We supply boxed science kits to a large toy retailer that reopens our prices every year.
For next season it wants an apple-shaped gyroscopic toy robot that rides a tightrope on one wheel, and that the child builds.

1. Volume is 50,000 sets a year. The aim is 8.50 euro a set ex works, without cells, and 2% less each following year.
2. It balances on a 1 to 2 mm string without being steered. It travels at 20 to 50 mm/s, also where the string slopes 10 degrees.
3. Its two legs appear to pedal as it goes. Its arms can be posed, and they stay put.
4. On a table nothing but the wheel may touch, up to a lean of 4 degrees.
5. Built, it fits a space 120 wide, 105 deep and 125 mm high. It weighs at most 230 g with cells.
6. It runs on two AAA cells (LR03), 3 V, and draws about 1.5 W.
7. A child of eight builds it with one small cross-head screwdriver, without solder or liquid glue.
8. Children will stop the wheel, or turn it by hand, while the toy runs. They will also turn the running toy over, at up to one turn a second. Neither may damage it.
9. It withstands 50 N sideways at the wheel and a 20 N pull on the apple's stalk. It can be picked up by the leaf.
10. One control starts and stops it. Everything is at rest within 15 seconds of stopping.
11. It meets EN 71 and EN IEC 62115. Cells are reached only with a tool, and no loose screw results. A reversed cell or a blocked motor must be harmless.
12. With the top of the apple off, the works accept our 5 mm construction pegs, so that children can build on them.

The designer's answer:

**What keeps it up**

A sensor and a controlled weight could balance the toy, but the price leaves no room for a board. A flywheel does it passively. With its axle across the robot, it would answer a sideways tip by turning the toy about the vertical, and the string's groove resists that. With a vertical axle, the tip becomes a slow nod along the string, which is free. So the flywheel spins about the vertical.

I allow 200 g with its centre 50 mm up, so the tipping moment is 0.2 × 9.81 × 0.05 = 0.098 N m per radian. The inertia about the string is roughly 0.2 × (0.05² + 0.03²) = 6.8e-4 kg m². A spinning top stays up if its angular momentum exceeds 2√(6.8e-4 × 0.098) = 0.016 kg m²/s.

**The flywheel**

Two steel rings, 50 outside, 26 inside and 3.04 thick, weigh 68 g. Their inertia is ½ × 0.068 × (0.025² + 0.013²) = 2.7e-5 kg m². With the carrier's small share, an estimated 9,000 rpm gives 0.026 kg m²/s, and about 5,700 rpm is the least that works. A pair of 60 mm rings of the same bore and thickness would add 41 g and break the 230 g limit. A solid disc of equal mass and diameter would have a fifth less inertia.

Two rings can be stamped from 3 mm sheet, where one 6 mm ring would probably need turning; the price decides that. Bore and rim are cut in one stroke so that they run true. A polycarbonate carrier centres both rings on six ribs. A clamp plate with three screws holds them, and its rim springs to take up the sheet's tolerance.

Turning the toy over at one turn a second loads the shaft with 0.026 × 6.3 = 0.16 N m. In a 2 mm shaft that is about 205 MPa, and the rim moves about 0.3 mm. The brake pad stands 0.8 mm off, so the rim clears it. The stress reverses 150 times a second, so the knurled shaft's fatigue and the bearings' load have to be worked out.

**One motor, two speeds**

A second motor for the wheel would cost money and current. Instead, a size 130 motor stands shaft down, with the flywheel on its shaft and a pinion below. The wheel needs about 50 rpm, so the ratio is 24/8 × (25/11)⁴ × 28/12 = 187.

A worm would save stages, but a 5 mm one would slide dry at 2.4 m/s. I use a crown gear and spur gears of module 0.5, in acetal on 1.5 mm steel rods. Two identical double gears share the middle rod, and an extended gear carries the drive between them. That saves a tool and keeps the box 26 mm wide. The price is a mesh only 1.4 mm wide at the second double gear's pinion.

The string bears at a radius of 6.6 to 7.1 mm, so 48 rpm gives 33 to 36 mm/s. A 10 degree slope asks for 0.2 × 9.81 × sin 10° × 7.1 = 2.4 mN m; I allow 4 with friction. If the flywheel's drag leaves 0.2 of the motor's 0.7 mN m, six meshes at 90% deliver 0.2 × 187 × 0.53 = 20 mN m.

**A hand on the wheel**

A stalled motor gives perhaps 2.8 mN m. Through the train that becomes 0.28 N m, or 40 N on a wheel tooth and over 100 MPa, which acetal can't take. So the last gear but one is a slip clutch: three spring arms rest in a star of nine notches. By estimate it slips at 0.032 to 0.036 N m when the wheel is held, and at up to 0.055 when a hand turns it ahead. That is 8 N on the tooth.

**Where the mass goes**

Cells above the motor would raise the centre by about 3 mm. I lay them either side of it, front to back, above the flywheel. The apple is 76 wide, which leaves room for the arms within 120.

The battery box carries motor, cells, switch and wires. The base closes round the flywheel below it and carries the gearbox by two flat pins, half of each moulded on either half of the gearbox. They slide into the base's hangers from either side, and the gearbox's two screws lock them there.

**Legs that only seem to work**

The wheel carries the toy, and its two cranks move the shins. Thigh and shin, 12.2 and 13.8 long, keep the knee between 75 and 115 degrees, so it never locks straight. The soles pass 1.2 mm above the table.

**A shell that opens for the cells**

Four shell pieces meet at heights of 40, 60 and 75. The lowest seam traps the arms' necks, and a moulded leaf presses on each arm to hold its pose. Press-fit pegs alone would wear at every change of cells, so the top slides back 3.6 mm on four hooks under the battery cover's ears, and clicks. The nose then ties both rings together. The battery cover itself slides under four lugs, and a captive screw locks it. Four sockets on it take the construction pegs.

**Switch, brake and wiring**

Left alone, the flywheel would coast for more than half a minute, since 0.026/0.0007 = 37 s. One lever goes up for on and below off for brake. Its spring tongue limits the pad to about 1 N, so the torque is 1 × 0.2 × 23.4 = 4.7 mN m and the flywheel stops in about 6 s while a finger holds the lever down. A child who just switches off and lets go misses the 15 seconds.

Bare wire ends are wrapped through the contacts' holes and trapped by silicone sleeves. The 1 mm wires are pinched in 0.85 mm grooves under the box's floor, clear of the flywheel. A resettable fuse that holds 0.75 A and trips at 1.3 A covers a stall at 1.5 A. Below 2.6 V a stall draws under 1.3 A, and the motor's heat then must be worked out. Ribs keep a reversed cell off the plus plate.

**Tools for 50,000 sets**

There are 37 different mouldings: ABS for shell, stalk, leaf, nose, limbs and core, clear polycarbonate for the gearbox, the rotor's mounts, lever, key, wire cover and spectacles, and acetal for hub, gears, wheel, pedals and brake pad. All part in a straight pull. Windows over the catches let mould steel reach them, so no slides are needed. The rings and contacts are stamped. Motor, fuse, rods, screws, sleeves and wire are bought.

**Building and opening it**

The child fits brake pad, motor, fuse, contacts and wires to the battery box, then lever and motor cover. The carrier twists on, and rings and clamp plate follow. Cells and cover go in next. The gearbox is closed round the base's hangers, gets its wheel, and clicks on with the base. Legs, lower shell, upper shell, spectacles and nose follow. To change cells, take off nose and spectacles, slide the top forward, lift it and undo one screw.

**Check against the brief**

1. Price: not costed, so 8.50 euro and the yearly 2% aren't shown until tools and parts are quoted. Passive balance, one motor, stamped rings, shared gears and slide-free moulds serve it.
2. Balance: to be tested; the momentum is 1.6 times the need. Speed: 33 to 36 mm/s by calculation, and at most 48 at the motor's no-load speed. Slope: 20 mN m against 4, to be tested.
3. Pedalling: met, the knees swing 40 degrees. Arm friction: to be tested, since ABS relaxes under load.
4. Lean: 4.7 degrees as drawn, or 4.3 with the ankle's play. That leaves less than 0.1 mm for moulding scatter, so the soles must be raised and the lean tested.
5. Size: met, 105 × 94 × 110. Mass: 200 g by estimate, to be weighed.
6. Cells: met, two LR03 in series. Power: 1.5 W by estimate, to be tested.
7. Assembly by a child: to be tested. It needs one cross-head screwdriver and no liquid glue, but the motor's tabs and the fuse's leads lack a solderless joint; both parts must come with wires attached.
8. Clutch and turning over: to be tested.
9. Side push, stalk and leaf: to be tested. The base's hanger ledges are the weak place: their stress under 50 × 0.035 = 1.75 N m must be worked out, as must the grip of the dome's three pegs under 20 N.
10. Stopping: missed when the lever is let go at off, since the flywheel then coasts for more than half a minute; about 6 s with the lever held down, to be tested.
11. Captive screw, reversed-cell ribs and fuse are provided; compliance is to be tested.
12. Pegs: four sockets are provided; their grip is to be tested.

Three weak spots stay open. The child assembles the rotor, so it isn't balanced; the shake that its fits allow must be calculated. The start may draw 1.5 A, above the fuse's trip current, until the flywheel gathers speed; the fuse must be chosen to outlast that. The base's latches strain about 2.7% when they close, so their arms must be longer or thinner.

**A flywheel that outlasts the switch**

In the model that follows, the brake still needs a finger. Before release, the detent must push the lever from on past off to the brake and hold it there, and the force that the brake keeps after storage has to be tested.

design.py (build123d, millimetres) builds the pieces and their assembly, and ends with product, the parts list, where each made piece names the folder of its shop programs. Its other words: bodies: what moves as one, the first standing still; joins: how the copies of a body hold; joints: a tree, each at 0 in the pose drawn; stops: copies that meet at the end of a range; loops: pins that close a linkage; couples: gears, screws, belts and cables; followers: pushed along until they touch; rolls: how it runs on the floor; cables: drawn only; order: each copy with the way it comes from, and how far; show: about six seconds of the product at work; along: threaded on before the wire is fixed; bends: pressed aside as the other moves; limbs: a latch, tab or flap that bends as part of its piece; yearly: how many are made in a year; spec: the ratings, loads, sizes and flows of such a product; drives: what moves each axis; balances: it walks, flies, swims or balances. Part 1 of 3:

FILE: design.py
"""Apple gyrobot: a flywheel keeps it upright on one grooved wheel, which the same motor drives.

The face looks toward -y and the flywheel turns about z. Right and left are the robot's own: right is -x.
"""

import functools
import math

from build123d import *


RIGHT, LEFT = -1, 1
SIDES = RIGHT, LEFT
DRAFT = 0.7  # degrees
WALL = 1.3  # brown and clear mouldings
CORNER_R = WALL / 2  # inside corners of the battery box and its two covers
PLAY = 0.2  # running clearance
GRIP = 0.08  # interference of pressed pegs
PEG_LAND, SHAFT_LAND, SOCKET_ROOM = 18, 40, 0.15  # hand-pressed sockets grip on lands, so many degrees wide, and stand clear between them
BARB, CATCH_GAP = 0.5, 0.15  # depth of the catches, and the play under them
SCREW_D, PILOT_D, CLEAR_D, HEAD_D = 2.2, 1.86, 2.4, 4.6  # thread-forming screws 2.2 and their holes

# Apple: rows of half width, height and fullness of the plan (2 is an ellipse), from the foot to the dimple
SKIN = [(10, 22, 2.8), (16, 22.9, 3), (20, 24.7, 3), (25, 28.3, 3), (29.3, 33, 3), (33.4, 40, 3), (36.9, 50, 2.9), (37.9, 60, 2.85),
        (37.2, 67, 2.9), (35, 75, 2.95), (31, 82, 2.95), (26, 86.8, 2.9), (20, 90.3, 2.8), (14, 91.5, 2.6), (9, 90.9, 2.3), (3, 89.1, 2)]
SKIN_WALL = 1.6
SKIN_DEEPER, SKIN_BACK = 2.2, 2  # at its widest the plan is deeper than wide, and lies behind the spin axis
CREASE_W = 9
LOW_SEAM, MID_SEAM, TOP_SEAM = 40, 60, 75
WINDOW_W, WINDOW_L = 46, 35
PEG_D, PEG_L, SOCKET_D = 3, 3.1, 5.6  # pressed pegs between the shell's four pieces
BOWL_PEGS = [(x, y) for x in (-26.5, 26.5) for y in (-15.5, 15.5)]
DOME_PEGS = [(0, -29), (-21.5, 28), (21.5, 28)]
SHELF_Z = TOP_SEAM - SKIN_WALL
SLIDE_X, SLIDE_YS, SLIDE_W, EAR_W, TOE_T = 28.3, (-12, 14), 3, 2.4, 2  # hooks of the upper ring, and the ears that they slide under
CLICK_Y, CLICK_H, CLICK_RAMP, CLICK_W, CLICK_T = 0, 0.55, 25, 4, 1.5  # two spring posts click past bumps on the battery cover
CLICK_L = CLICK_H / math.tan(math.radians(CLICK_RAMP))
SLOT_W, SLOT_Z = 4, (57.8, 70.5)  # its two ends take a finger's force off the lever
NOSE_PEG_D, NOSE_PEG_L, NOSE_ROOT, NOSE_WIDEST = 4, 4.2, 4.4, 1.5
NOSE_RELIEF, NOSE_FLAT = 0.15, 0.55  # the peg's halves spring toward a web in the nose, which keeps it square
FACE_Y, LENS_T = -42.3, 2  # front of the spectacles
LENS_X, LENS_Z, LENS_D = 13.4, 63.8, 14.8
EYE_X, EYE_Z, EYE_W, EYE_H = 12.8, 63.5, 8, 8.6
MOUTH_Y, MOUTH_Z, MOUTH_TILT, FILM = -36.25, 48.2, 15.7, 0.15
SHOULDER_X, NECK_D, NECK_L, ARM_D, ARM_FLANGE_D = 35, 4.4, 2.8, 5, 5.8
FRICTION_X, FRICTION_T, FRICTION_L, FRICTION_H, FRICTION_PRELOAD = 30.6, 1.2, 9, 2.8, 0.35  # leaf that presses on an arm's flange
COLLAR_Z, COLLAR_H = 89.8, 3
BLADE_W, BLADE_T, STEM_KEY_T = 6.2, 3.4, 1.4  # the stem's foot
STEM_GAP, STEM_RIB_R, STEM_CLICK = 0.1, 0.85, 0.1  # room between the foot's bar and the key; two shallow ribs reach across it into a groove
STALK_W, STALK_Z, STALK_HOOK, STEM_WEB = 2, (0.8, 4), 1.7, 0.7  # the leaf is pushed up until its hook lies behind the web
STEM = [(0, 0, 4.9), (0.3, 5, 5.1), (1.7, 10.5, 5.5), (4.2, 14.8, 6), (7.6, 17.6, 6.9)]  # backward, up, diameter
LEAF_RIB = [(-2, 3.5, 2.7), (-7, 5.6, 3), (-12, 6.1, 2.8), (-17, 5.6, 2.6), (-23, 4.3, 2.5), (-28.3, 1.9, 2.4), (-31.6, -1.3, 2), (-33.8, -5.2, 1.6)]  # x, top, depth
LEAF_ROOT, LEAF_L, LEAF_W = -2.8, 30.5, 15.5

# Gear train, 187 : 1
MODULE, SHIFT, BACKLASH = 0.5, 0.3, 0.08
MOTOR_TEETH, CROWN_TEETH, PINION_TEETH, GEAR_TEETH, SAFETY_TEETH, WHEEL_TEETH = 8, 24, 11, 25, 12, 28
STAGE = MODULE * (PINION_TEETH + GEAR_TEETH) / 2
LAST_STAGE = MODULE * (SAFETY_TEETH + WHEEL_TEETH) / 2
RATIO = CROWN_TEETH / MOTOR_TEETH * (GEAR_TEETH / PINION_TEETH) ** 4 * WHEEL_TEETH / SAFETY_TEETH
ROD_D, ROD_L, ROD_FLOAT, ROD_SEAT, GEAR_BORE, SLEEVE_D = 1.5, 26, 0.15, 2.8, 1.6, 3.6
GEAR_FACE, PINION_FACE, DOUBLE_L, GEAR_LEAD = 1.6, 4.5, 10.4, 0.4
FIRST_X, EXTENDED_X, EXTENDED_L, SAFETY_X = 10.3, 6.3, 8.4, -8  # where the large wheels' backs lie
SECOND_X = FIRST_X - DOUBLE_L - PLAY
CROWN_X, CROWN_SLEEVE = 2.8, 5  # the face that carries the crown's teeth
SAFETY_WEB, SAFETY_FACE, SAFETY_HUB, SAFETY_L = 1, 3, 2, 11  # slip clutch
STAR_R, NOTCHES, NOTCH_FLANKS, DETENT_LIFT, DETENT_NOSE = 2.8, 9, (35, 10), 0.33, 0.6  # the flatter flank acts the way in which the arms tighten
PAWL_R, PAWL_T, PAWL_ARC, PAWL_ROOT, PAWL_ROOM_R = 3.05, 0.8, 75, 24, 4.65
DETENT_R = STAR_R - DETENT_LIFT + DETENT_NOSE
WHEEL_R, GROOVE_R, FLANGE_X, WHEEL_GEAR_X, WHEEL_DRUM_X = 7.5, 6.1, 2.2, 4.7, 4.2
AXLE_Z = WHEEL_R
JOURNAL_D, SHAFT_D, SHAFT_FLATS, SHAFT_TAPER, SHAFT_END_X, SHAFT_GRIP = 6, 4.2, 3.4, 0.3, 10, 5.2


def polar(radius, angle, start=(0, 0)):
    return start[0] + radius * math.cos(math.radians(angle)), start[1] + radius * math.sin(math.radians(angle))


def bearing(start, end):
    return math.degrees(math.atan2(end[1] - start[1], end[0] - start[0]))


# Gearbox: places are (backward, up) from the axle
AXLE = 0, 0
REAR_ROD = polar(LAST_STAGE, 65)
MIDDLE_ROD = polar(STAGE, 144, REAR_ROD)
FRONT_ROD = polar(STAGE, 140, MIDDLE_ROD)
TOP_ROD = 0, MIDDLE_ROD[1] + math.sqrt(STAGE**2 - MIDDLE_ROD[0] ** 2)
RODS = TOP_ROD, FRONT_ROD, MIDDLE_ROD, REAR_ROD
CASE_SCREWS = (-13, 9.8), (13.6, 14.2)
CASE_X, CASE_Y, CASE_TOP, CASE_WALL, SPLIT_X = 13, 15.1, 27.5, 1.2, 1.4
CASE_BOSS_D, BULGE_R, BULGE_X, WHEEL_SLOT_TOP = 7, 8.3, 9.4, 2
SPIGOT_D, SPIGOT_H, CASE_SEAT = 4.3, 1, 2.3  # round the two screws, they locate the halves
CASE_PLAY, SPIGOT_FLOAT = 0.1, 0.4  # the left half's room on rods and spigots; its rear seat is a slot that points at the front one
RAIL_X, RAIL_Y, RAIL_T = 6.5, 22, 2.4  # the two flat pins on which the gearbox hangs
HANGER_Y, HANGER_T = 18, 1.8  # the base's pockets for them
CLIP_X, CLIP_Y, CLIP_T, CLIP_TOP, CLIP_TOE = 5, 20.4, 1.2, 30.3, 0.85  # the hairpin clip behind, and a fixed toe in front, carry the bowl
FRONT_SEAT_Z, REAR_SEAT_Z = 24.3, 22.6
BULGE_Y = FRONT_ROD[0] - BULGE_R

# Legs
HIP, HIP_D, THIGH_L, SHIN_L = (6.1, 17.9), 7, 12.2, 13.8
CRANK_R, CRANK_PIN_D, CRANK_DISC_D, CRANK_T, CRANK_END_X = 3, 3.2, 10, 1.2, 19.6
CRANK_ANGLE = {RIGHT: 220, LEFT: 40}
PEDAL_X = CASE_X + PLAY
SHIN_X, SHIN_T, THIGH_T = PEDAL_X + CRANK_T + PLAY, 3.2, 2.4
THIGH_X = SHIN_X + SHIN_T + PLAY
KNEE_D, LUG_W, LUG_R, KEYWAY_ANGLE, LIP_H = 4.2, 1.8, 3.1, 105, 0.9
LIP_X = THIGH_X + THIGH_T - LIP_H
FINGER_ANGLE, SLIT_ANGLE = 50, 24  # two spring fingers of the hip's boss carry the lips that hold the thigh

# Flywheel
WASHER_D, WASHER_BORE, WASHER_T, ROTOR_Z = 50, 26, 3.04, 39.6
ROTOR_FLANGE_D, ROTOR_SCREW_R, ROTOR_SEAT = 29.2, 9.6, 0.65
HUB_D, HUB_TOP, HUB_LUG_R, HUB_LUG_ANGLE, HUB_LUG_Z = 7.2, 7.6, 7, 50, (0.5, 2.5)
BAYONET, WINDOW_ANGLE, COLLET_R, COLLET_TOP = 30, HUB_LUG_ANGLE + 6, 4.9, 6.3  # the carrier turns in between the hub's lugs and three stops
LUG_RAMP_L, LUG_RAMP_H = 1, 0.25  # lead-in on which the carrier climbs each lug
CLAMP_GAP = 0.6  # the clamp plate's dogs stand clear of the carrier
CLAMP_T, CLAMP_PAD, CLAMP_NIP = 1.2, 0.5, 0.2  # the screws seat its bosses on the carrier, which bends its rim's three pads back by the nip

# Core
BASE_Z, FLANGE_Z, RIM_Z, FLOOR_Z, TROUGH_Z = AXLE_Z + CASE_TOP, 44.4, 48, 50, 62.2
DECK_Z = FLOOR_Z + WALL
POCKET_R = 26.5
BOX_X, BOX_Y, BAY_X = 23.7, 24.7, 10.3  # half sizes of the battery box, and of the bay between its troughs
BAY_Y = BOX_Y - WALL
CELL_X, CELL_D, CELL_L = 17, 10.3, 44.3  # IEC LR03; troughs and tongues take 10.5 across and 43.5 to 44.5 long
CELL_Z = DECK_Z + CELL_D / 2
PLATE_Y, PLATE_T, TERMINAL_T, TAB_W, TAB_X, TAB_PLAY = 22.7, 0.2, 0.15, 1.8, 19.6, 0.05  # strip thicknesses
LATCH_X, LATCH_Y, LATCH_SIDE, LATCH_W, LATCH_T = 16.5, 26.5, 28.9, 4.5, 1.2
DOWEL_Y = 28.8  # locating pins of the base; the cover's screw stands over the front one
COVER_X, COVER_TOP, SKIRT_Z = 26.5, TROUGH_Z + WALL, 57
COVER_LUG_YS, COVER_LUG_W, COVER_LUG_Z = (-20, 20), 3, 58.75  # the battery cover's feet slide back under four square lugs
COVER_SCREW_L, COVER_THREAD_L, COVER_SEAT_Z = 12, 5.2, 64  # half threaded, so that it stays in the cover
NOTCH_W, NOTCH_Z = 16, 54.5  # a finger reaches under each cell
GUARD_X, GUARD_H = 2.25, 0.5  # ribs beside a plus plate keep a reversed cell off it
MOTOR_Z, MOTOR_D, MOTOR_FLATS, MOTOR_L, MOTOR_TAB_X = 49.6, 20, 15, 25, 6.6  # size 130 can motor
MOTOR_WALL_Y, MOTOR_GRIP = 8.9, 6
HOOD_Z, HOOD_LEG_X, HOOD_LEG_Y, HOOD_GAP = 67.5, 7, 11.4, 0.05  # motor cover
TURRET_YS, CAP_X, CAP_Y, CAP_H = (-12.8, 9.1), 9.2, 7, 3.5  # its tiers over the motor and over the motor's tabs
KEY_Y, KEY_D, KEY_BAR, KEY_T = -19, 3.4, 6.4, 2.4
KEY_GAP, KEY_RIB_R, KEY_CLICK = 0.2, 0.55, 0.3  # room between the key's bar and the floor; two round ribs reach across it into a groove
STRIP_Y, STRIP_BOSS_Z, WIRE_Y, WIRE_Z, WIRE_D = -11.9, 53.2, -10.2, 49.4, 1
GROOVE_X, GROOVE_Y, REAR_GROOVE_X, GROOVE_W = 17, -15.5, 14, 0.85  # the grooves pinch the wires' insulation
PTC_X, PTC_W, PTC_T, PTC_H = 7.2, 5.4, 2.4, 6.5
PIVOT_Y, PIVOT_Z, PIVOT_D, LEVER_T, LEVER_TOP, LEVER_FOOT = 15, 63.3, 2.6, 2.4, 1.5, 5.9
CHEEK_X, CHEEK_R = 4, 0.6  # the two cheeks that carry the lever, and the radius at their roots
LEVER_ON, LEVER_BRAKE, LEVER_STOP_Y = 12, -9, 33.2  # switch and brake
PRESSER_X, PRESSER_T = (7, 17.5), 1.2  # the lever's spring tongue, which limits the brake's force to about 1 N
CLICKER_W, CLICKER_Z = (6, 3), (49.7, 51.5)  # the detent's leaf in the floor, which asks 3 to 4 N of a finger: widths at root and tip
RIDGE_R, RIDGE_ANGLE, RIDGE_LIFT, RIDGE_FLANK, RIDGE_AT = 10.8, -70, 0.8, 45, 8  # the lever's tooth passes the ridge at 8 degrees, and stays on its flank
TERMINAL_X, MOVING_Y, FIXED_Y, LEAF_Z = 8.3, 20.4, 21.05, (54, 56)
PAD_AT, PAD_PEG, PAD_PEG_D, PAD_PEG_Z, PAD_GAP, PAD_LEAF_Z = (0, 23.4), (-11, 14), 2.4, 47.2, 0.8, 48.4
PAD_L, PAD_ANGLE = math.dist(PAD_AT, PAD_PEG), math.degrees(math.atan2(PAD_AT[1] - PAD_PEG[1], PAD_AT[0] - PAD_PEG[0]))


def drafted(sketch, start, end, draft=DRAFT, mode=Mode.ADD):
    """Extrudes a sketch from one height to another, up or down, narrowing as it goes."""
    for face in sketch.faces():
        solid = Solid.extrude(face, (0, 0, abs(end - start)))
        if draft:
            solid = solid.draft(solid.faces().sort_by(Axis.Z)[1:-1], Plane.XY, draft)
        add(Pos(0, 0, start) * (solid if end > start else solid.mirror(Plane.XY)), mode=mode)


def pad(xs, ys, zs, radius=0, draft=DRAFT, mode=Mode.ADD):
    """A block or pocket that has its full size at the first height."""
    with BuildSketch() as plan:
        with Locations((sum(xs) / 2, sum(ys) / 2)):
            size = abs(xs[1] - xs[0]), abs(ys[1] - ys[0])
            RectangleRounded(*size, radius) if radius else Rectangle(*size)
    drafted(plan.sketch, *zs, draft, mode)


def well(xs, ys, zs):
    """A pocket, sunk from the first height, whose corners and floor are rounded."""
    with BuildPart() as room:
        pad(xs, ys, zs)
        fillet(room.edges() - room.faces().sort_by_distance((sum(xs) / 2, sum(ys) / 2, zs[0]))[0].edges(), CORNER_R)
    add(room.part, mode=Mode.SUBTRACT)


def post(at, diameter, zs, draft=DRAFT, mode=Mode.ADD):
    """A round boss or hole that has its full size at the first height."""
    height = abs(zs[1] - zs[0])
    plane = Plane((*at, zs[0]), x_dir=(1, 0, 0), z_dir=(0, 0, zs[1] - zs[0]))
    tip = diameter / 2 - height * math.tan(math.radians(draft))
    add(Solid.make_cone(diameter / 2, tip, height, plane) if draft else Solid.make_cylinder(diameter / 2, height, plane), mode=mode)


def peg(at, diameter, zs, lead=0.3):
    """A straight peg with a lead-in at its tip."""
    shoulder = zs[1] - math.copysign(lead, zs[1] - zs[0])
    post(at, diameter, (zs[0], shoulder), 0)
    post(at, diameter, (shoulder, zs[1]), 35)


def bore(at, diameter, zs, lead=0.25):
    """A straight hole with a lead-in at its mouth."""
    post(at, diameter, zs, 0, Mode.SUBTRACT)
    post(at, diameter + 2 * lead, (zs[0], zs[0] + math.copysign(lead, zs[1] - zs[0])), 45, Mode.SUBTRACT)


def with_lands(room, diameter, count, angle):
    """The section of a socket: room, less narrow lands that grip a peg of that diameter. The wall bends between them."""
    with BuildSketch() as section:
        add(room)
        for k in range(count):
            add(sector((diameter - GRIP) / 2, diameter, 360 * k / count, angle), mode=Mode.SUBTRACT)
    return section.sketch


def socket(at, diameter, zs, lead=0.35):
    """A hole for a peg that is pressed in by hand, with three lands, and a lead-in at its mouth."""
    with BuildSketch() as room:
        Circle((diameter + SOCKET_ROOM) / 2)
    drafted(Pos(*at) * with_lands(room.sketch, diameter, 3, PEG_LAND), *zs, 0, Mode.SUBTRACT)
    post(at, diameter + 0.5, (zs[0], zs[0] + math.copysign(lead, zs[1] - zs[0])), 45, Mode.SUBTRACT)


def oblong(diameter, travel, zs, draft=DRAFT):
    """A hole that is drawn out along x by travel; with none it is round."""
    with BuildSketch() as plan:
        SlotCenterToCenter(travel, diameter) if travel else Circle(diameter / 2)
    drafted(plan.sketch, *zs, draft, Mode.SUBTRACT)


def prism(axis, span, points, mode=Mode.ADD):
    """A side profile, given as (y, z) or (x, z), drawn along the x or the y axis."""
    corners = [(span[0], u, z) if axis == "x" else (u, span[0], z) for u, z in points]
    length = span[1] - span[0]
    add(Solid.extrude(Face(Wire.make_polygon(corners)), (length, 0, 0) if axis == "x" else (0, length, 0)), mode=mode)


def barb(axis, span, face, reach, catch, tip):
    """A catch that stands out from a face by reach at the height catch, and runs out toward tip."""
    root = face - math.copysign(0.4, reach)
    prism(axis, span, [(root, catch), (face + reach, catch), (face + reach, catch + (tip - catch) / 5), (root, tip)])


def wedge(foot, crest, y, zs):
    """An upright V ridge at y that rises along x from foot to crest, with the flanks of a click."""
    back = foot - math.copysign(0.3, crest - foot)
    corners = [(back, y - CLICK_L), (foot, y - CLICK_L), (crest, y), (foot, y + CLICK_L), (back, y + CLICK_L)]
    drafted(Face(Wire.make_polygon(corners)), *zs)


def rib(start, end, radius, mode=Mode.ADD):
    """A round ridge or groove between two points."""
    along = Vector(end) - Vector(start)
    add(Solid.make_cylinder(radius, along.length, Plane(start, z_dir=along)), mode=mode)


def about(middle, width):
    """The two ends of a centred span."""
    return middle - width / 2, middle + width / 2


def sector(inner, outer, middle, angle):
    """A piece of a ring, as a sketch."""
    ends = middle - angle / 2, middle, middle + angle / 2
    with BuildSketch() as piece:
        with BuildLine():
            ThreePointArc([polar(outer, a) for a in ends])
            ThreePointArc([polar(inner, a) for a in ends])
            for a in ends[::2]:
                Line(polar(inner, a), polar(outer, a))
        make_face()
    return piece.sketch


def two_flats(diameter, flats):
    with BuildSketch() as section:
        Circle(diameter / 2)
        Rectangle(diameter + 1, flats, mode=Mode.INTERSECT)
    return section.sketch


def closed_curve(points):
    """A smooth outline through points, as a sketch."""
    with BuildSketch() as outline:
        with BuildLine():
            Spline(points, periodic=True)
        make_face()
    return outline.sketch


def rounded_square(half_width, half_depth, fullness, count):
    """Points round an outline between an ellipse and a rectangle."""
    angles = [2 * math.pi * k / count for k in range(count)]
    radii = [(abs(math.cos(a) / half_width) ** fullness + abs(math.sin(a) / half_depth) ** fullness) ** (-1 / fullness) for a in angles]
    return [(r * math.cos(a), r * math.sin(a)) for r, a in zip(radii, angles)]


# Shell

@functools.cache
def skin(depth=0.0):
    """The whole apple as one solid, depth inside its outer face."""
    profile, widest, sections = Edge.make_spline(SKIN), max(row[0] for row in SKIN), []
    for k in range(25):
        (half, z, fullness), way = profile @ (k / 24), profile % (k / 24)
        share = math.sin(math.pi / 2 * half / widest)
        crease = (0.4 + 0.06 * (widest - half)) * share**2
        half, z = half - depth * way.Y, z + depth * way.X
        plan = rounded_square(half, half + SKIN_DEEPER * share, fullness, 40)
        points = [(x, y - math.copysign(crease, y) * math.exp(-((x / CREASE_W) ** 2)) * abs(y) / half + SKIN_BACK * share, z) for x, y in plan]
        sections.append(Wire([Edge.make_spline(points, periodic=True, parameters=list(range(41)))]))
    return Solid.make_loft(sections)


@functools.cache
def storey(low, high, depth=0.0):
    """The slice of the apple between two heights."""
    return skin(depth) & Solid.make_box(100, 100, high - low, Plane((-50, -50, low)))


def neck_bore(side):
    """The bearing of an arm, half in the bowl and half in the lower ring."""
    return Solid.make_cylinder((NECK_D + PLAY) / 2, NECK_L + 0.4, Plane((side * SHOULDER_X, 0, LOW_SEAM), z_dir=(-side, 0, 0)))


def half_nose_peg(way):
    """One half of the peg that carries spectacles and nose; way is 1 above the seam and -1 below."""
    with BuildPart() as half:
        with BuildSketch(Plane.XZ.offset(-FACE_Y)):
            with Locations((0, MID_SEAM)):
                Circle(NOSE_PEG_D / 2)
        extrude(amount=NOSE_PEG_L)
        chamfer(half.edges().sort_by(Axis.Y)[0], 0.4)
        pad(about(0, NOSE_ROOT), (FACE_Y, FACE_Y - NOSE_PEG_L), about(MID_SEAM, 2 * NOSE_FLAT), draft=0, mode=Mode.SUBTRACT)
        pad(about(0, NOSE_ROOT), (FACE_Y, -36.8), about(MID_SEAM, NOSE_ROOT), draft=0)
        split(bisect_by=Plane.XY.offset(MID_SEAM + way * NOSE_RELIEF), keep=Keep.TOP if way > 0 else Keep.BOTTOM)
    return half.part


def make_bowl():
    inner_x, boss_r = SHOULDER_X - NECK_L, 4.1
    with BuildPart() as bowl:
        add(storey(0, LOW_SEAM))
        with BuildPart(mode=Mode.SUBTRACT):
            add(storey(0, LOW_SEAM + 1, SKIN_WALL))
            for x, y in BOWL_PEGS:
                post((x, y), PEG_D + 0.5, (LOW_SEAM, 28), -1, Mode.SUBTRACT)
                pad((x, x * 1.25), about(y, 1), (LOW_SEAM, 28), draft=-1, mode=Mode.SUBTRACT)
        for at in BOWL_PEGS:
            peg(at, PEG_D, (LOW_SEAM, LOW_SEAM + PEG_L + 0.5), 0.5)
        for side in SIDES:  # shoulder bearings
            add(Solid.make_cylinder(boss_r, 4.6, Plane((side * SHOULDER_X, 0, LOW_SEAM), x_dir=(0, side, 0), z_dir=(-side, 0, 0)), 180))
            add(Solid.make_cylinder(ARM_FLANGE_D / 2 + PLAY, 3, Plane((side * inner_x, 0, LOW_SEAM), z_dir=(-side, 0, 0))), mode=Mode.SUBTRACT)
            add(neck_bore(side), mode=Mode.SUBTRACT)
        seat = about(0, 2 * (CLIP_X + PLAY)), (BULGE_Y + 1, BULGE_Y - CLIP_TOE - 0.4)
        pad(*seat, (FRONT_SEAT_Z + 1, FRONT_SEAT_Z), draft=0)  # flat seat on the gearbox's front toe
        pad(*seat, (FRONT_SEAT_Z, 20), draft=0, mode=Mode.SUBTRACT)
        pad(about(0, 15), (CLIP_Y + 0.1, CLIP_Y + 0.1 + SKIN_WALL), (REAR_SEAT_Z + 2.6, REAR_SEAT_Z), 0.5)  # lip on the rear clip's toe
        with BuildSketch() as window:
            RectangleRounded(WINDOW_W, WINDOW_L, 4.5)
            Rectangle(2 * (BULGE_X + PLAY), 0.1 - BULGE_Y, align=(Align.CENTER, Align.MAX))
            Rectangle(2 * (CLIP_X + PLAY), CLIP_Y + 0.15, align=(Align.CENTER, Align.MIN))
        drafted(window.sketch, 20, BASE_Z, 0, Mode.SUBTRACT)
    return bowl.part


def make_lower_ring():
    inner_x = SHOULDER_X - NECK_L
    with BuildPart() as ring:
        add(storey(LOW_SEAM, MID_SEAM))
        for side in SIDES:
            pad((side * (inner_x + 0.6), side * SHOULDER_X), about(0, 8.2), (LOW_SEAM, LOW_SEAM + 6), draft=0)
        with BuildPart(mode=Mode.SUBTRACT):
            add(storey(LOW_SEAM - 1, MID_SEAM + 1, SKIN_WALL))
            for x, y in BOWL_PEGS:  # sockets, on which the core stands
                post((x, y), SOCKET_D, (LOW_SEAM, FLANGE_Z), mode=Mode.SUBTRACT)
                pad((x, x * 1.35), about(y, 1.4), (LOW_SEAM, FLANGE_Z - 1.4), draft=0, mode=Mode.SUBTRACT)
            for side in SIDES:
                pad((side * inner_x, side * 36), about(0, 8.2), (LOW_SEAM, LOW_SEAM + 3.4), draft=0, mode=Mode.SUBTRACT)
        for at in BOWL_PEGS:
            socket(at, PEG_D, (LOW_SEAM, LOW_SEAM + PEG_L))
            post(at, PEG_D + 0.3, (FLANGE_Z, LOW_SEAM + PEG_L), 2, Mode.SUBTRACT)
        for side in SIDES:
            pad((side * 30, side * inner_x), about(0, ARM_FLANGE_D + 2 * PLAY), (LOW_SEAM, LOW_SEAM + 5), draft=0, mode=Mode.SUBTRACT)
            add(neck_bore(side), mode=Mode.SUBTRACT)
            leaf_z, nose_x = (LOW_SEAM, LOW_SEAM + FRICTION_H), inner_x - 1.2 + FRICTION_PRELOAD
            pad((side * (FRICTION_X - FRICTION_T), side * FRICTION_X), (-1.2, FRICTION_L + 1), leaf_z, draft=0)
            pad((side * (FRICTION_X - FRICTION_T), side * 32.9), (FRICTION_L, FRICTION_L + 1.4), leaf_z, draft=0)
            prism("y", about(0, 1.6), [(side * x, LOW_SEAM + z) for x, z in ((FRICTION_X, 0), (nose_x, 1.3), (nose_x, 2.1), (FRICTION_X, FRICTION_H))])
            pad((side * 35, side * 39), about(0, 9), (MID_SEAM, MID_SEAM - 0.4), draft=0, mode=Mode.SUBTRACT)  # relief in the seam
        pad(about(0, SLOT_W), (38, 44), (MID_SEAM, SLOT_Z[0]), draft=0, mode=Mode.SUBTRACT)
        add(half_nose_peg(-1))
    return ring.part


def slide_hook(side, y):
    """A hook of the upper ring. Its toe passes under the ear at y, and its shoulder stands on the battery cover."""
    heel, tip, under = y - EAR_W / 2 - 0.1, y + EAR_W / 2 + 0.9, TROUGH_Z - 0.05
    back, sole, middle = heel - 1.8, under - TOE_T, side * SLIDE_X
    with BuildPart() as hook:
        prism("x", about(middle, SLIDE_W + 1), [(back - 0.35, SHELF_Z), (back, sole), (tip, sole), (tip, under - 0.5), (tip - 0.9, under), (heel, under),
                                                (heel - 0.15, SHELF_Z)])
        pad(about(middle, SLIDE_W + 0.3), about(y, 12), (SHELF_Z, MID_SEAM), mode=Mode.INTERSECT)
        with BuildPart():  # stiffening rib
            prism("x", about(middle, 2), [(back - 3.2, SHELF_Z), (back - 1.2, sole), (back + 0.5, sole), (back + 0.5, SHELF_Z)])
            pad(about(middle, 1.4), about(y, 14), (SHELF_Z, MID_SEAM), mode=Mode.INTERSECT)
        pad((side * (COVER_X - 2), middle), (back, back + 1.4), (SHELF_Z, COVER_TOP + 0.05))
    return hook.part


def hook_window(side, y):
    """Plan sizes of the opening over a hook's toe."""
    return about(side * SLIDE_X, SLIDE_W + 0.8), (y - EAR_W / 2 - 0.25, y + EAR_W / 2 + 1.2)


def lever_slot():
    with BuildPart() as slot:
        with BuildSketch(Plane.XZ.offset(-44)):
            Polygon((-SLOT_W / 2, MID_SEAM), (SLOT_W / 2, MID_SEAM), (SLOT_W / 2 - 0.2, SLOT_Z[1]), (0.2 - SLOT_W / 2, SLOT_Z[1]), align=None)
            fillet(vertices().group_by(Axis.Y)[-1], 1.2)
        extrude(amount=8)
    return slot.part


def make_upper_ring():
    with BuildPart() as ring:
        add(storey(MID_SEAM, TOP_SEAM))
        add(storey(MID_SEAM, TOP_SEAM, -0.25) & Solid.make_box(16, 9, 20, Plane((-8, 36, MID_SEAM - 1))))  # switch panel
        add(storey(MID_SEAM - 1, SHELF_Z, SKIN_WALL), mode=Mode.SUBTRACT)
        with BuildSketch() as opening:
            with Locations((0, 3)):
                Rectangle(48.6, 57)
            with Locations(DOME_PEGS):
                Circle(5, mode=Mode.SUBTRACT)
        drafted(opening.sketch, SHELF_Z, TOP_SEAM, 0, Mode.SUBTRACT)
        for at in DOME_PEGS:
            post(at, SOCKET_D, (SHELF_Z, TOP_SEAM - PEG_L))
            socket(at, PEG_D, (TOP_SEAM, TOP_SEAM - PEG_L))
        for side in SIDES:
            for y in SLIDE_YS:
                add(slide_hook(side, y))
                pad(*hook_window(side, y), (TOP_SEAM, SHELF_Z), draft=0, mode=Mode.SUBTRACT)
            face, nose_y = COVER_X + CLICK_H - 0.1, CLICK_Y + CLICK_L  # spring post; draft takes its foot clear of the cover
            pad((side * face, side * (face + CLICK_T)), about(nose_y, CLICK_W), (SHELF_Z, TROUGH_Z))
            wedge(side * face, side * (face - CLICK_H), nose_y, (SHELF_Z, TROUGH_Z))
        add(lever_slot(), mode=Mode.SUBTRACT)
        pad(about(0, SLOT_W), (39.3, 44), (71.8, TOP_SEAM), draft=0, mode=Mode.SUBTRACT)  # recess at the top of the switch panel
        add(half_nose_peg(1))
    return ring.part


def make_dome():
    with BuildPart() as dome:
        add(storey(TOP_SEAM, 100))
        with BuildPart(mode=Mode.SUBTRACT):
            add(storey(TOP_SEAM - 1, 100, SKIN_WALL))
            for at in DOME_PEGS:
                post(at, PEG_D + 0.5, (TOP_SEAM, 90), -1, Mode.SUBTRACT)
        for at in DOME_PEGS:
            peg(at, PEG_D, (TOP_SEAM, TOP_SEAM - PEG_L - 0.5), 0.5)
        with BuildPart() as collar:
            post((0, 0), 8.2, (COLLAR_Z - COLLAR_H, COLLAR_Z), 0)
            fillet(collar.edges().sort_by(Axis.Z)[-1], 0.3)
        drafted(Rot(0, 0, 90) * two_flats(BLADE_W + PLAY, BLADE_T + PLAY), COLLAR_Z, COLLAR_Z - COLLAR_H, 0, Mode.SUBTRACT)
    return dome.part


# Trim

def make_stem():
    """x runs backward and y up from the dome's collar."""
    path = Edge.make_spline([(x, y) for x, y, _ in STEM], tangents=[(0, 1), (1, 0.7)])
    key_y = -COLLAR_H - STEM_KEY_T - STEM_GAP
    rib_y = key_y + STEM_GAP + STEM_CLICK - STEM_RIB_R
    with BuildPart() as stem:
        add(Solid.make_loft([Wire.make_circle(d / 2, Plane(path @ (k / 4), x_dir=(0, 0, 1), z_dir=path % (k / 4))) for k, (_, _, d) in enumerate(STEM)]))
        fillet(stem.faces().filter_by(GeomType.PLANE).sort_by(Axis.Y)[-1].edges(), 0.9)
        with BuildSketch() as groove:
            SlotArc(Edge.make_three_point_arc(path @ 0.28, path @ 0.57, path @ 0.86), 2.3)
        for way in SIDES:  # coring
            drafted(groove.sketch, way * 3.6, way * STEM_WEB, 1.5, Mode.SUBTRACT)
        for top, height in ((0, COLLAR_H), (key_y, 1.6)):  # blade and bar
            with BuildSketch(Plane.XZ.offset(-top)):
                add(two_flats(BLADE_W, BLADE_T))
            extrude(amount=height)
        rib((0, key_y, 0), (0, -COLLAR_H, 0), BLADE_T / 2 - 0.05)
        for way in SIDES:  # these click into the key
            rib((way * 2, rib_y, 0), (way * 2.9, rib_y, 0), STEM_RIB_R)
        slot, (low, high) = about(0, STALK_W - GRIP), STALK_Z
        pad(slot, (low - STALK_HOOK - 0.1, high), (-3, 3), draft=0, mode=Mode.SUBTRACT)
        pad(slot, (high, high + STALK_HOOK + 0.1), (STEM_WEB, 3.6), draft=0, mode=Mode.SUBTRACT)
    return stem.part


def make_stem_key():
    """Hangs under the collar; its slot lies across the stem's foot when locked."""
    with BuildPart() as key:
        with BuildSketch():
            Ellipse(6, 4.6)
            add(two_flats(BLADE_W + PLAY, BLADE_T + PLAY), mode=Mode.SUBTRACT)
        extrude(amount=-STEM_KEY_T)
        for side in SIDES:
            pad((side * 4.2, side * 7.6), about(0, 1.4), (0, -3), 0.5, 0)  # wings
            pad(about(side * (BLADE_T / 2 + 0.6), 1), (side * 2.2, side * 3.4), (-STEM_KEY_T, -STEM_KEY_T - 1.2), draft=0)  # stops
        groove_z = STEM_CLICK - STEM_KEY_T - STEM_RIB_R
        rib((0, -3.2, groove_z), (0, 3.2, groove_z), STEM_RIB_R + 0.05, Mode.SUBTRACT)
    return key.part


def leaf_sheet(top, bottom):
    """A slab that arches along the leaf and rises to either side of its midrib; top and bottom are shares of the leaf's depth."""
    rib, sections = Edge.make_spline(LEAF_RIB), []
    for k in range(11):
        x, z, depth = rib @ (k / 10)
        upper, lower = ([(x, y, z + 0.023 * y**2 - share * depth) for y in (-9, 0, 9)] for share in (top, bottom))
        sides = [Edge.make_line(upper[i], lower[i]) for i in (0, 2)]
        sections.append(Wire([Edge.make_three_point_arc(*upper), sides[1], Edge.make_three_point_arc(*lower), sides[0]]))
    return Solid.make_loft(sections)


def leaf_blade():
    tip = LEAF_ROOT - LEAF_L
    with BuildSketch() as blade:
        with BuildLine():
            for side in SIDES:
                ThreePointArc((LEAF_ROOT, side * 1), (LEAF_ROOT - LEAF_L / 2, side * LEAF_W / 2), (tip, side * 0.4))
            Line((LEAF_ROOT, -1), (LEAF_ROOT, 1))
            Line((tip, -0.4), (tip, 0.4))
        make_face()
    return blade.sketch


def make_leaf():
    """The origin is the middle of the dome's collar."""
    with BuildPart() as leaf:
        drafted(leaf_blade(), -12, 12, 0)
        add(leaf_sheet(0, 1), mode=Mode.INTERSECT)
        with BuildPart(mode=Mode.SUBTRACT):  # sunk panels leave a rim and the veins standing
            with BuildSketch() as panels:
                add(leaf_blade())
                offset(amount=-0.8, kind=Kind.INTERSECTION)
                Rectangle(80, 0.6, mode=Mode.SUBTRACT)
                with Locations([Location((x, 0, 0), side * 125) for x in (-10, -17, -23) for side in SIDES]):
                    Rectangle(12, 0.5, align=(Align.MIN, Align.CENTER), mode=Mode.SUBTRACT)
            drafted(panels.sketch, -12, 12, 0)
            add(leaf_sheet(-0.5, 0.12), mode=Mode.INTERSECT)
        low, high = STALK_Z  # the stalk sweeps up into the midrib
        prism("y", about(0, STALK_W), [(2.2, low), (2.2, high), (LEAF_ROOT, high), (LEAF_ROOT - 3, high + 0.8), (LEAF_ROOT - 5, high - 0.9), (LEAF_ROOT - 0.4, low)])
        pad((STEM_WEB + 0.1, 2.2), about(0, STALK_W), (STALK_Z[1], STALK_Z[1] + STALK_HOOK), draft=2)
    return leaf.part


def finger(start, end, width, front, back):
    """A finger lying in the hand's plane, rounded toward the front (-z) and the back."""
    with BuildPart() as digit:
        with BuildSketch() as outline:
            SlotCenterPoint(((start[0] + end[0]) / 2, (start[1] + end[1]) / 2), end, width)
        drafted(outline.sketch, 0, -front, 1.5)
        drafted(outline.sketch, 0, back, 1.5)
        fillet([e for face in digit.faces().filter_by(Plane.XY) for e in face.edges()], width / 2 - 0.25)
    return digit.part


def arm(bend_r, bend_angle, palm, palm_r, cored):
    """Shoulder, grooved arm and palm. x runs outward from the shell, y along the arm, and -z is the front.
    cored is -1 where the hand's coring shows from the front, 1 where it lies behind."""
    start, half = 2.3, 3.6
    with BuildPart() as limb:
        with BuildSketch(Plane.YZ.offset(start)):
            Circle(ARM_D / 2)
            Polygon((-1.1, -3), (1.1, -3), (0.85, 1), (-0.85, 1), align=None, mode=Mode.SUBTRACT)
        revolve(axis=Axis((start, bend_r, 0), (0, 0, 1)), revolution_arc=bend_angle)
        with BuildSketch():
            with BuildLine():
                Polyline((start + 0.6, 0), (-NECK_L - 1.2, 0), (-NECK_L - 1.2, ARM_FLANGE_D / 2), (-NECK_L, ARM_FLANGE_D / 2),
                         (-NECK_L, NECK_D / 2), (PLAY, NECK_D / 2), (PLAY, 3.8))
                ThreePointArc((PLAY, 3.8), (1.8, 3.5), (start + 0.6, 2.6))
                Line((start + 0.6, 2.6), (start + 0.6, 0))
            make_face()
        revolve(axis=Axis.X)
        with BuildSketch(Plane.XZ):
            Ellipse(palm_r, palm_r + 0.2)
            with Locations((0, -cored * (palm_r + 1 - half))):
                Rectangle(palm_r + 1, 2 * palm_r + 2, align=(Align.MIN, Align.CENTER), mode=Mode.INTERSECT)
        with Locations(palm):
            add(revolve(axis=Axis.Z, mode=Mode.PRIVATE))
    return limb.part


def core_palm(palm, way, angle):
    """Three pockets round a pip keep the hand from sinking."""
    with Locations(palm):
        for k in range(3):
            drafted(sector(1.6, 3.3, angle + 120 * k, 88), way * 5, -way * 2.2, 1, Mode.SUBTRACT)


def make_pointing_arm():
    palm = 14.5, 19.1
    with BuildPart() as limb:
        add(arm(12.8, 100, palm, 5.2, 1))
        add(finger((12.8, 22), (11.6, 28.6), 3.2, 1.6, 1.6))  # forefinger
        add(finger((12, 20.6), (11.8, 18.6), 4.2, 4.6, 2.2))  # thumb
        add(finger((16.5, 23.6), (14.9, 19.8), 3.2, 6, 2.2))
        add(finger((18.6, 22), (17.6, 19), 3.2, 5.2, 2.2))
        core_palm(palm, 1, 90)
    return limb.part


def make_fist_arm():
    palm = 7.5, 18.2
    with BuildPart() as limb:
        add(arm(9.4, 128, palm, 5.2, -1))
        add(finger((4.3, 16.1), (3.2, 18.2), 3.4, 1.8, 3.2))  # thumb
        for start, end in (((5.6, 19.4), (4.8, 20.8)), ((7.4, 20.2), (7.1, 21.9)), ((9.5, 20), (9.4, 21.8))):
            add(finger(start, end, 3, 1.7, 5))
        core_palm(palm, -1, 175)
    return limb.part


def make_nose():
    """z runs forward from the spectacles."""
    with BuildPart() as nose:
        for z, share in ((0, 0.94), (NOSE_WIDEST, 1), (3, 0.96), (4.4, 0.8), (5.4, 0.55), (6, 0.2)):
            with BuildSketch(Plane.XY.offset(z)):
                add(closed_curve(rounded_square(4.25 * share, 4.3 * share, 2.3, 16)))
        loft()
        bore((0, 0), NOSE_PEG_D - GRIP, (0, NOSE_PEG_L + PLAY))
        web = NOSE_FLAT - 0.05
        prism("x", about(0, NOSE_ROOT), [(-web, NOSE_PEG_L + PLAY), (-web, 0.6), (0.25 - web, 0.3), (web - 0.25, 0.3), (web, 0.6), (web, NOSE_PEG_L + PLAY)])
    return nose.part


def make_spectacles():
    """The origin is on the nose peg, in the front face; z runs forward."""
    rise = LENS_Z - MID_SEAM
    with BuildPart() as spectacles:
        with Locations((-LENS_X, rise), (LENS_X, rise)):
            drafted(closed_curve(rounded_square(LENS_D / 2, LENS_D / 2, 2.4, 16)), -LENS_T, 0, 0)
        fillet(spectacles.edges().group_by(Axis.Z)[-1], 0.7)
        with Locations((-LENS_X, rise), (LENS_X, rise)):
            drafted(closed_curve(rounded_square(LENS_D / 2 - 1.5, LENS_D / 2 - 1.5, 2.5, 16)), 0, -0.5, 0, Mode.SUBTRACT)
        with BuildSketch() as bridge:
            SlotArc(Edge.make_three_point_arc((-6.4, rise + 0.1), (0, rise + 1.1), (6.4, rise + 0.1)), 2)
        drafted(bridge.sketch, -0.2, -LENS_T, 0)
        drafted(bridge.sketch, -LENS_T, -4)  # deep enough for a knock on a lens
        with BuildSketch() as saddle:
            with Locations((0, 0.7)):
                RectangleRounded(7, 8, 0.8)
            Rectangle(NOSE_ROOT + 0.1, NOSE_ROOT + 0.1, mode=Mode.SUBTRACT)
            with Locations((0, -3)):
                Rectangle(NOSE_ROOT - 1, 3, mode=Mode.SUBTRACT)
        drafted(saddle.sketch, 0, -4.4, 1)
    return spectacles.part


def make_eye_sticker():
    with BuildPart() as sticker:
        with BuildSketch():
            Ellipse(EYE_W / 2, EYE_H / 2)
        extrude(amount=FILM)
    return sticker.part


def mouth_outline():
    half = [(3.2, 2.6), (6, 3.8), (8.2, 4.1), (9.3, 3.1), (9.4, 1.6), (8.3, -0.8), (5.6, -3), (2.8, -4)]
    return closed_curve([(0, 2), *half, (0, -4.2), *[(-x, y) for x, y in reversed(half)]])


def make_mouth_sticker():
    with BuildPart() as sticker:
        drafted(mouth_outline(), 0, FILM, 0)
    return sticker.part


# Legs

def thigh():
    """The right thigh: the origin is the hip, x runs to the knee and z outward."""
    knee, hip_r, knee_r = (THIGH_L, 0), 5.2, 4.6
    with BuildPart() as link:
        round_hip, round_knee = [polar(hip_r, a) for a in range(110, 291, 30)], [polar(knee_r, a, knee) for a in range(-100, 51, 30)]
        drafted(closed_curve([*round_hip, (6, -3.7), *round_knee, (10.5, 5.3), (5.5, 6)]), 0, THIGH_T, 0)
        fillet(link.edges().group_by(Axis.Z)[-1], 0.7)
        post((0, 0), 2 * hip_r - 0.3, (0, PEDAL_X - THIGH_X))
        post((0, 0), HIP_D + 0.35, (PEDAL_X - THIGH_X, THIGH_T), mode=Mode.SUBTRACT)
        post((0, 0), HIP_D + 0.9, (PEDAL_X - THIGH_X, PEDAL_X - THIGH_X + 0.5), 35, Mode.SUBTRACT)
        post((0, 0), HIP_D + 1.2, (THIGH_T, THIGH_T - LIP_H - PLAY), 0, Mode.SUBTRACT)
        post(knee, KNEE_D + PLAY, (0, THIGH_T), 0, Mode.SUBTRACT)
        with Locations(Location((*knee, 0), KEYWAY_ANGLE)):
            pad((0, LUG_R + PLAY), about(0, LUG_W + 2 * PLAY), (0, THIGH_T), draft=0, mode=Mode.SUBTRACT)
    return link.part


def lug_window():
    """Plan sizes of the opening under the knee's lug."""
    return about(0, LUG_W), (SHIN_L - LUG_R - 0.1, SHIN_L - KNEE_D / 2 + 0.2)


def shin():
    """The right shin with its boot: the origin is the ankle, y runs to the knee and z outward."""
    heel = [(-3.8, -1.8), (-5, 1), (-3.9, 4.6), (-3, 8.4)]
    toe = [(4.8, 9), (4.9, 4.7), (6.2, 1.7), (6, -1), (3.7, -2.4), (-0.5, -2.9)]
    outline = heel + [polar(4.25, angle, (0.5, SHIN_L)) for angle in range(180, -1, -45)] + toe
    lug_z = THIGH_X + THIGH_T + PLAY - SHIN_X
    with BuildPart() as link:
        drafted(closed_curve(outline), 0, SHIN_T, 0)
        fillet(link.edges().group_by(Axis.Z)[-1], 1.4)
        with BuildPart(mode=Mode.SUBTRACT):  # the cuff's two grooves run over the face and down both edges
            with Locations([Location((0, y, 0), -8) for y in (4.6, 5.6)]):
                pad((-8, 8), about(0, 0.4), (0, SHIN_T), draft=0)
            with BuildPart(mode=Mode.SUBTRACT) as floor:
                drafted(closed_curve([(0.93 * x + 0.04, y) for x, y in outline]), 0, SHIN_T - 0.25, 0)
                fillet(floor.edges().group_by(Axis.Z)[-1], 1.15)
        for at in ((5.6, 3.2), (5.95, 2.45), (6.25, 1.7)):  # laces
            post(at, 0.6, (0, SHIN_T), 0, Mode.SUBTRACT)
        pad((-1.6, 3.4), (3.4, 9), (0, 1.6), 1.2, mode=Mode.SUBTRACT)  # coring
        post((0, SHIN_L), KNEE_D, (SHIN_T, lug_z + 1.2), 0)
        post((0, SHIN_L), 1.8, (0, lug_z - 0.4), mode=Mode.SUBTRACT)
        pad(*lug_window(), (0, SHIN_T), draft=0, mode=Mode.SUBTRACT)
        pad(about(0, LUG_W - 0.1), (SHIN_L - LUG_R, SHIN_L - 1.2), (lug_z, lug_z + 1.2), 0.4, 0)
        bore((0, 0), CRANK_PIN_D + PLAY, (0, SHIN_T))
    return link.part


def make_right_thigh():
    return thigh()


def make_left_thigh():
    return mirror(thigh(), Plane.XZ)


def make_right_shin():
    return shin()


def make_left_shin():
    return mirror(shin(), Plane.YZ)


# Gears

def teeth(count, shift):
    """An involute gear's outline as a sketch, with a tooth on +x."""
    pitch_r, pressure = MODULE * count / 2, math.radians(20)
    base_r, tip_r, root_r = pitch_r * math.cos(pressure), pitch_r + MODULE * (1 + shift), pitch_r - MODULE * (1.25 - shift)
    thickness = MODULE * (math.pi / 2 + 2 * shift * math.tan(pressure)) - BACKLASH

    def half_angle(r):
        slope = math.acos(min(1, base_r / r))
        return math.degrees(thickness / 2 / pitch_r + math.tan(pressure) - pressure - math.tan(slope) + slope)

    flank_r = max(base_r, root_r + 0.1)
    edges = []
    for k in range(count):
        middle = 360 * k / count
        for way in SIDES:
            foot, *flank = [polar(r, middle + way * half_angle(r)) for r in (root_r, flank_r, (flank_r + tip_r) / 2, tip_r)]
            edges += [Edge.make_line(foot, flank[0]), Edge.make_three_point_arc(*flank)]
        edges.append(Edge.make_line(polar(tip_r, middle - half_angle(tip_r)), polar(tip_r, middle + half_angle(tip_r))))
        edges.append(Edge.make_line(polar(root_r, middle + half_angle(root_r)), polar(root_r, middle + 360 / count - half_angle(root_r))))
    with BuildSketch() as outline:
        make_face(edges)
    return outline.sketch


def hub_stop(k):
    """Plan of a stop over the carrier's collet; it lies beside a lug."""
    return sector(HUB_D / 2 - 0.5, COLLET_R, 104 + 120 * k, 30)

def gear_bore(start, end):
    """The running bore, with a lead-in at both ends."""
    bore((0, 0), GEAR_BORE, (start, end), GEAR_LEAD)
    bore((0, 0), GEAR_BORE, (end, start), GEAR_LEAD)


def make_motor_hub():
    """z = 0 is the top of the pinion, level with the flywheel's underside."""
    lug_top = HUB_LUG_Z[1]
    with BuildPart() as hub:
        for k in range(3):
            drafted(sector(2, HUB_LUG_R, 60 + 120 * k, HUB_LUG_ANGLE), *HUB_LUG_Z, 0)
            drafted(hub_stop(k), COLLET_TOP, HUB_TOP, 0)
        with PolarLocations(0, 3, 60 + HUB_LUG_ANGLE / 2):
            prism("x", (0, HUB_LUG_R), [(-LUG_RAMP_L, lug_top), (0, lug_top - LUG_RAMP_H), (0, lug_top)], Mode.SUBTRACT)
        post((0, 0), HUB_D, (HUB_LUG_Z[0], HUB_TOP), 0)
        post((0, 0), 5.4, (HUB_LUG_Z[0], 0), 0)
        drafted(teeth(MOTOR_TEETH, SHIFT / 2), 0, -6, 0)
        peg((0, 0), 2.8, (-6, -6.9))
        bore((0, 0), 2 - GRIP / 2, (HUB_TOP, 0.3))  # the knurl of the motor's shaft bites into it
        post((0, 0), 1.1, (-6.9, -4.5), mode=Mode.SUBTRACT)
    return hub.part


def make_crown_gear():
    """The crown's teeth point to -z from the face at z = 0."""
    pitch_r, disc_t = MODULE * CROWN_TEETH / 2, 1.2
    with BuildPart() as crown:
        post((0, 0), 2 * pitch_r + 1.3, (0, disc_t), 0)
        with BuildPart(mode=Mode.PRIVATE) as tooth:
            for r, root, tip in ((pitch_r - 0.3, 0.85, 0.38), (pitch_r + 0.6, 1.25, 0.22)):
                with BuildSketch(Plane.YZ.offset(r)):
                    Polygon((-root / 2, 0), (-tip / 2, -1.15), (tip / 2, -1.15), (root / 2, 0), align=None)
            loft(ruled=True)
        with PolarLocations(0, CROWN_TEETH):
            add(tooth.part)
        drafted(teeth(PINION_TEETH, SHIFT), disc_t, FIRST_X - CROWN_X, 0)
        post((0, 0), SLEEVE_D, (0, -CROWN_SLEEVE))
        gear_bore(FIRST_X - CROWN_X, -CROWN_SLEEVE)
    return crown.part


def make_double_gear():
    with BuildPart() as gear:
        drafted(teeth(GEAR_TEETH, -SHIFT), 0, GEAR_FACE, 0)
        drafted(teeth(PINION_TEETH, SHIFT), GEAR_FACE, GEAR_FACE + PINION_FACE, 0)
        post((0, 0), SLEEVE_D, (GEAR_FACE + PINION_FACE, DOUBLE_L))
        gear_bore(0, DOUBLE_L)
    return gear.part


def make_extended_gear():
    with BuildPart() as gear:
        drafted(teeth(GEAR_TEETH, -SHIFT), 0, GEAR_FACE, 0)
        drafted(teeth(PINION_TEETH, SHIFT), GEAR_FACE, EXTENDED_L, 0)
        gear_bore(0, EXTENDED_L)
    return gear.part


def make_outer_safety_gear():
    """A ring on three ribbed spokes, with three spring arms whose noses rest in the inner gear's star."""
    root, arm_top = PAWL_ARC + PAWL_ROOT / 2, SAFETY_FACE - 0.15
    with BuildPart() as gear:
        drafted(teeth(GEAR_TEETH, -SHIFT), 0, SAFETY_FACE, 0)
        post((0, 0), 2 * PAWL_ROOM_R, (0, SAFETY_FACE), 0, Mode.SUBTRACT)
        post((0, 0), SLEEVE_D, (SAFETY_WEB, -SAFETY_HUB), 0)
        with PolarLocations(0, 3, root):
            pad((1, PAWL_ROOM_R + 0.3), about(0, 1.6), (0, SAFETY_WEB), draft=0)
            pad((1, PAWL_R + 1), about(0, 1.6), (0, -SAFETY_HUB), draft=0)
        with BuildSketch() as arms:
            with PolarLocations(DETENT_R, 3):
                Circle(DETENT_NOSE)
            with PolarLocations(0, 3):
                add(sector(PAWL_R, PAWL_R + PAWL_T, PAWL_ARC / 2, PAWL_ARC + 6))
                add(sector(PAWL_R, PAWL_ROOM_R + 0.3, root, PAWL_ROOT))
        drafted(arms.sketch, SAFETY_WEB, arm_top, 0)
        bore((0, 0), GEAR_BORE, (-SAFETY_HUB, SAFETY_WEB), GEAR_LEAD)
    return gear.part


def star_notch():
    """A V on +x whose two flanks touch a nose."""
    ahead, behind = NOTCH_FLANKS
    opening = (ahead + behind) / 2
    apex = polar(DETENT_NOSE / math.cos(math.radians(opening)), 180 + ahead - opening, (DETENT_R, 0))
    with BuildSketch() as notch:
        Polygon(apex, polar(2, ahead - 90, apex), polar(2, 90 - behind, apex), align=None)
    return notch.sketch


def make_inner_safety_gear():
    """z = 0 lies on the outer gear's hub. The star pushes the noses out and clicks round, whichever way the wheel is held or turned."""
    star_h = SAFETY_FACE - SAFETY_WEB
    with BuildPart() as gear:
        with BuildSketch() as star:
            Circle(STAR_R)
            with PolarLocations(0, NOTCHES):
                add(star_notch(), mode=Mode.SUBTRACT)
        drafted(star.sketch, 0, star_h, 0)
        drafted(teeth(SAFETY_TEETH, SHIFT), star_h, -SAFETY_X - SAFETY_WEB - FLANGE_X - PLAY, 0)
        post((0, 0), SLEEVE_D, (star_h, SAFETY_L))
        bore((0, 0), GEAR_BORE, (0, SAFETY_L), GEAR_LEAD)
    return gear.part


def wheel_flange(rim):
    """What both wheel halves share: half of the ribbed groove, a flange, and the outline beyond it."""
    with BuildPart() as half:
        with BuildSketch(Plane.XZ):
            Polygon((0, 0), (GROOVE_R, 0), (WHEEL_R, 1.1), (WHEEL_R, FLANGE_X), *rim, align=None)
        revolve(axis=Axis.Z)
        with PolarLocations(GROOVE_R, 24):  # ribs that grip the string
            Box(1, 0.6, 0.6, align=(Align.CENTER, Align.CENTER, Align.MIN))
    return half.part


def shaft_section(less):
    return two_flats(SHAFT_D - less, SHAFT_FLATS - less)


def core_wheel(face, less):
    with BuildSketch() as ring:
        Circle(5.2)
        Circle(3.3, mode=Mode.SUBTRACT)
    drafted(ring.sketch, face, 1.8, 0, Mode.SUBTRACT)
    drafted(shaft_section(less), 0, face, 0, Mode.SUBTRACT)


def make_geared_wheel_half():
    with BuildPart() as half:
        add(wheel_flange([(0, FLANGE_X)]))
        drafted(teeth(WHEEL_TEETH, -SHIFT), FLANGE_X, WHEEL_GEAR_X, 0)
        core_wheel(WHEEL_GEAR_X, -0.06)
    return half.part


def make_plain_wheel_half():
    with BuildPart() as half:
        add(wheel_flange([(WHEEL_R - 0.3, FLANGE_X + 0.1), (WHEEL_R - 0.7, WHEEL_DRUM_X), (0, WHEEL_DRUM_X)]))
        core_wheel(WHEEL_DRUM_X, 0.06)
    return half.part


def pedal(journal):
    """Crank disc, pin and journal; z runs inward from the disc."""
    pin_end = PEDAL_X - CRANK_END_X
    with BuildPart() as crank:
        post((0, 0), CRANK_DISC_D, (0, -CRANK_T), 0)
        peg((CRANK_R, 0), CRANK_PIN_D, (-CRANK_T, pin_end), 0.25)
        post((CRANK_R, 0), 1.3, (pin_end, pin_end + 2), mode=Mode.SUBTRACT)
        post((0, 0), JOURNAL_D, (0, journal))
    return crank.part


def make_right_pedal_shaft():
    journal, tip = PEDAL_X - WHEEL_GEAR_X, PEDAL_X + SHAFT_END_X
    with BuildPart() as shaft:
        add(pedal(journal))
        drafted(shaft_section(0), journal, tip - SHAFT_GRIP)
        drafted(shaft_section(SHAFT_TAPER), tip - SHAFT_GRIP, tip, 0)
        chamfer(shaft.edges().group_by(Axis.Z)[-1], 0.3)
        post((0, 0), 2.9, (-CRANK_T, journal - 1.8), mode=Mode.SUBTRACT)  # coring
    return shaft.part


def make_left_pedal_shaft():
    journal, seat, tip_d = PEDAL_X - WHEEL_DRUM_X, PEDAL_X - SHAFT_END_X, SHAFT_D - SHAFT_TAPER
    room = two_flats(tip_d + SOCKET_ROOM, SHAFT_FLATS - SHAFT_TAPER + PLAY / 2)  # the flats drive, and two lands grip
    with BuildPart() as shaft:
        add(pedal(journal))
        drafted(shaft_section(0.05), journal, seat + SHAFT_GRIP, 2, Mode.SUBTRACT)
        drafted(with_lands(room, tip_d, 2, SHAFT_LAND), seat + SHAFT_GRIP, seat - 2, 0, Mode.SUBTRACT)
    return shaft.part


# Gearbox: each half has z outward from the split, y up from the axle, and x backward on the left, forward on the right

def seen(side, place):
    """A place in the gearbox, in one half's own frame."""
    return side * place[0], place[1]


def case_depth(side, x=CASE_X):
    return x - side * SPLIT_X


def case_outline(inset, top):
    shoulder, flank, toe = (CASE_Y, 18.5), (11.3, 4.6), (4.6, -4.1)
    with BuildSketch() as outline:
        with BuildLine():
            for side in SIDES:
                upper = TangentArc(seen(side, shoulder), seen(side, flank), tangent=(0, -1))
                lower = TangentArc(seen(side, flank), seen(side, toe), tangent=upper % 1)
            TangentArc(toe, seen(RIGHT, toe), tangent=lower % 1)
            Polyline(shoulder, (CASE_Y, top + inset), (-CASE_Y, top + inset), seen(RIGHT, shoulder))
        make_face()
        if inset:
            offset(amount=-inset, kind=Kind.INTERSECTION)
    return outline.sketch


def case_room(side):
    """The room inside a half, open at the top."""
    with BuildPart() as room:
        drafted(case_outline(CASE_WALL, CASE_TOP + 1), 0, case_depth(side) - CASE_WALL)
        post(seen(side, FRONT_ROD), 2 * (BULGE_R - CASE_WALL), (0, case_depth(side, BULGE_X) - CASE_WALL))
        for at in CASE_SCREWS:
            post(seen(side, at), CASE_BOSS_D - 0.3, (0, case_depth(side)), -DRAFT, Mode.SUBTRACT)
        rear = side * (CASE_Y - RAIL_T + PLAY), side * CASE_Y  # the wall is thicker under the rear pin
        pad(rear, (CASE_SCREWS[1][1], CASE_TOP + 1), (0, case_depth(side)), draft=-DRAFT, mode=Mode.SUBTRACT)
    return room.part


def wheel_slot(side):
    """Sizes of the opening through which the wheel reaches the string."""
    return (-12, 12), (-8, WHEEL_SLOT_TOP), (0, case_depth(side, (WHEEL_GEAR_X if side == RIGHT else WHEEL_DRUM_X) + 0.5))


def lip_window(angle):
    return sector(HIP_D / 2, HIP_D / 2 + 1, angle, FINGER_ANGLE)


def hip_bore(side):
    """The hollow of the hip's boss."""
    with BuildPart() as hollow:
        post(seen(side, HIP), HIP_D - 2.3, (case_depth(side) - CASE_WALL, case_depth(side, LIP_X) - 0.3))
    return hollow.part


def rail(side, way):
    """Sizes of one half of a flat pin. It tapers toward the split, where it leaves room for the hanger's web."""
    return (way * (CASE_Y - 0.5), way * RAIL_Y), (CASE_TOP - RAIL_T, CASE_TOP + 0.3), (case_depth(side, RAIL_X), WALL / 2 + 0.1)


def rail_roots():
    """Side view of the haunches from which the pins stand out."""
    under, inner, outer = CASE_TOP - RAIL_T - 0.1, CASE_Y - 0.5, HANGER_Y - 0.4
    points = [(inner, under - 1.3), (CASE_Y + 1.5, under), (outer, under), (outer, CASE_TOP + 0.3), (inner, CASE_TOP + 0.3)]
    with BuildSketch() as roots:
        Polygon(*points, align=None)
        mirror(about=Plane.YZ)
    return roots.sketch


def above_case(side):
    """The room over a half. Its top rises outward with the draft, so that it wedges under the base at its outer wall."""
    depth = case_depth(side)
    with BuildPart() as room:
        prism("x", about(0, 2 * RAIL_Y + 2), [(CASE_TOP - depth * math.tan(math.radians(DRAFT)), 0), (CASE_TOP, depth), (CASE_TOP + 1, depth), (CASE_TOP + 1, 0)])
    return room.part
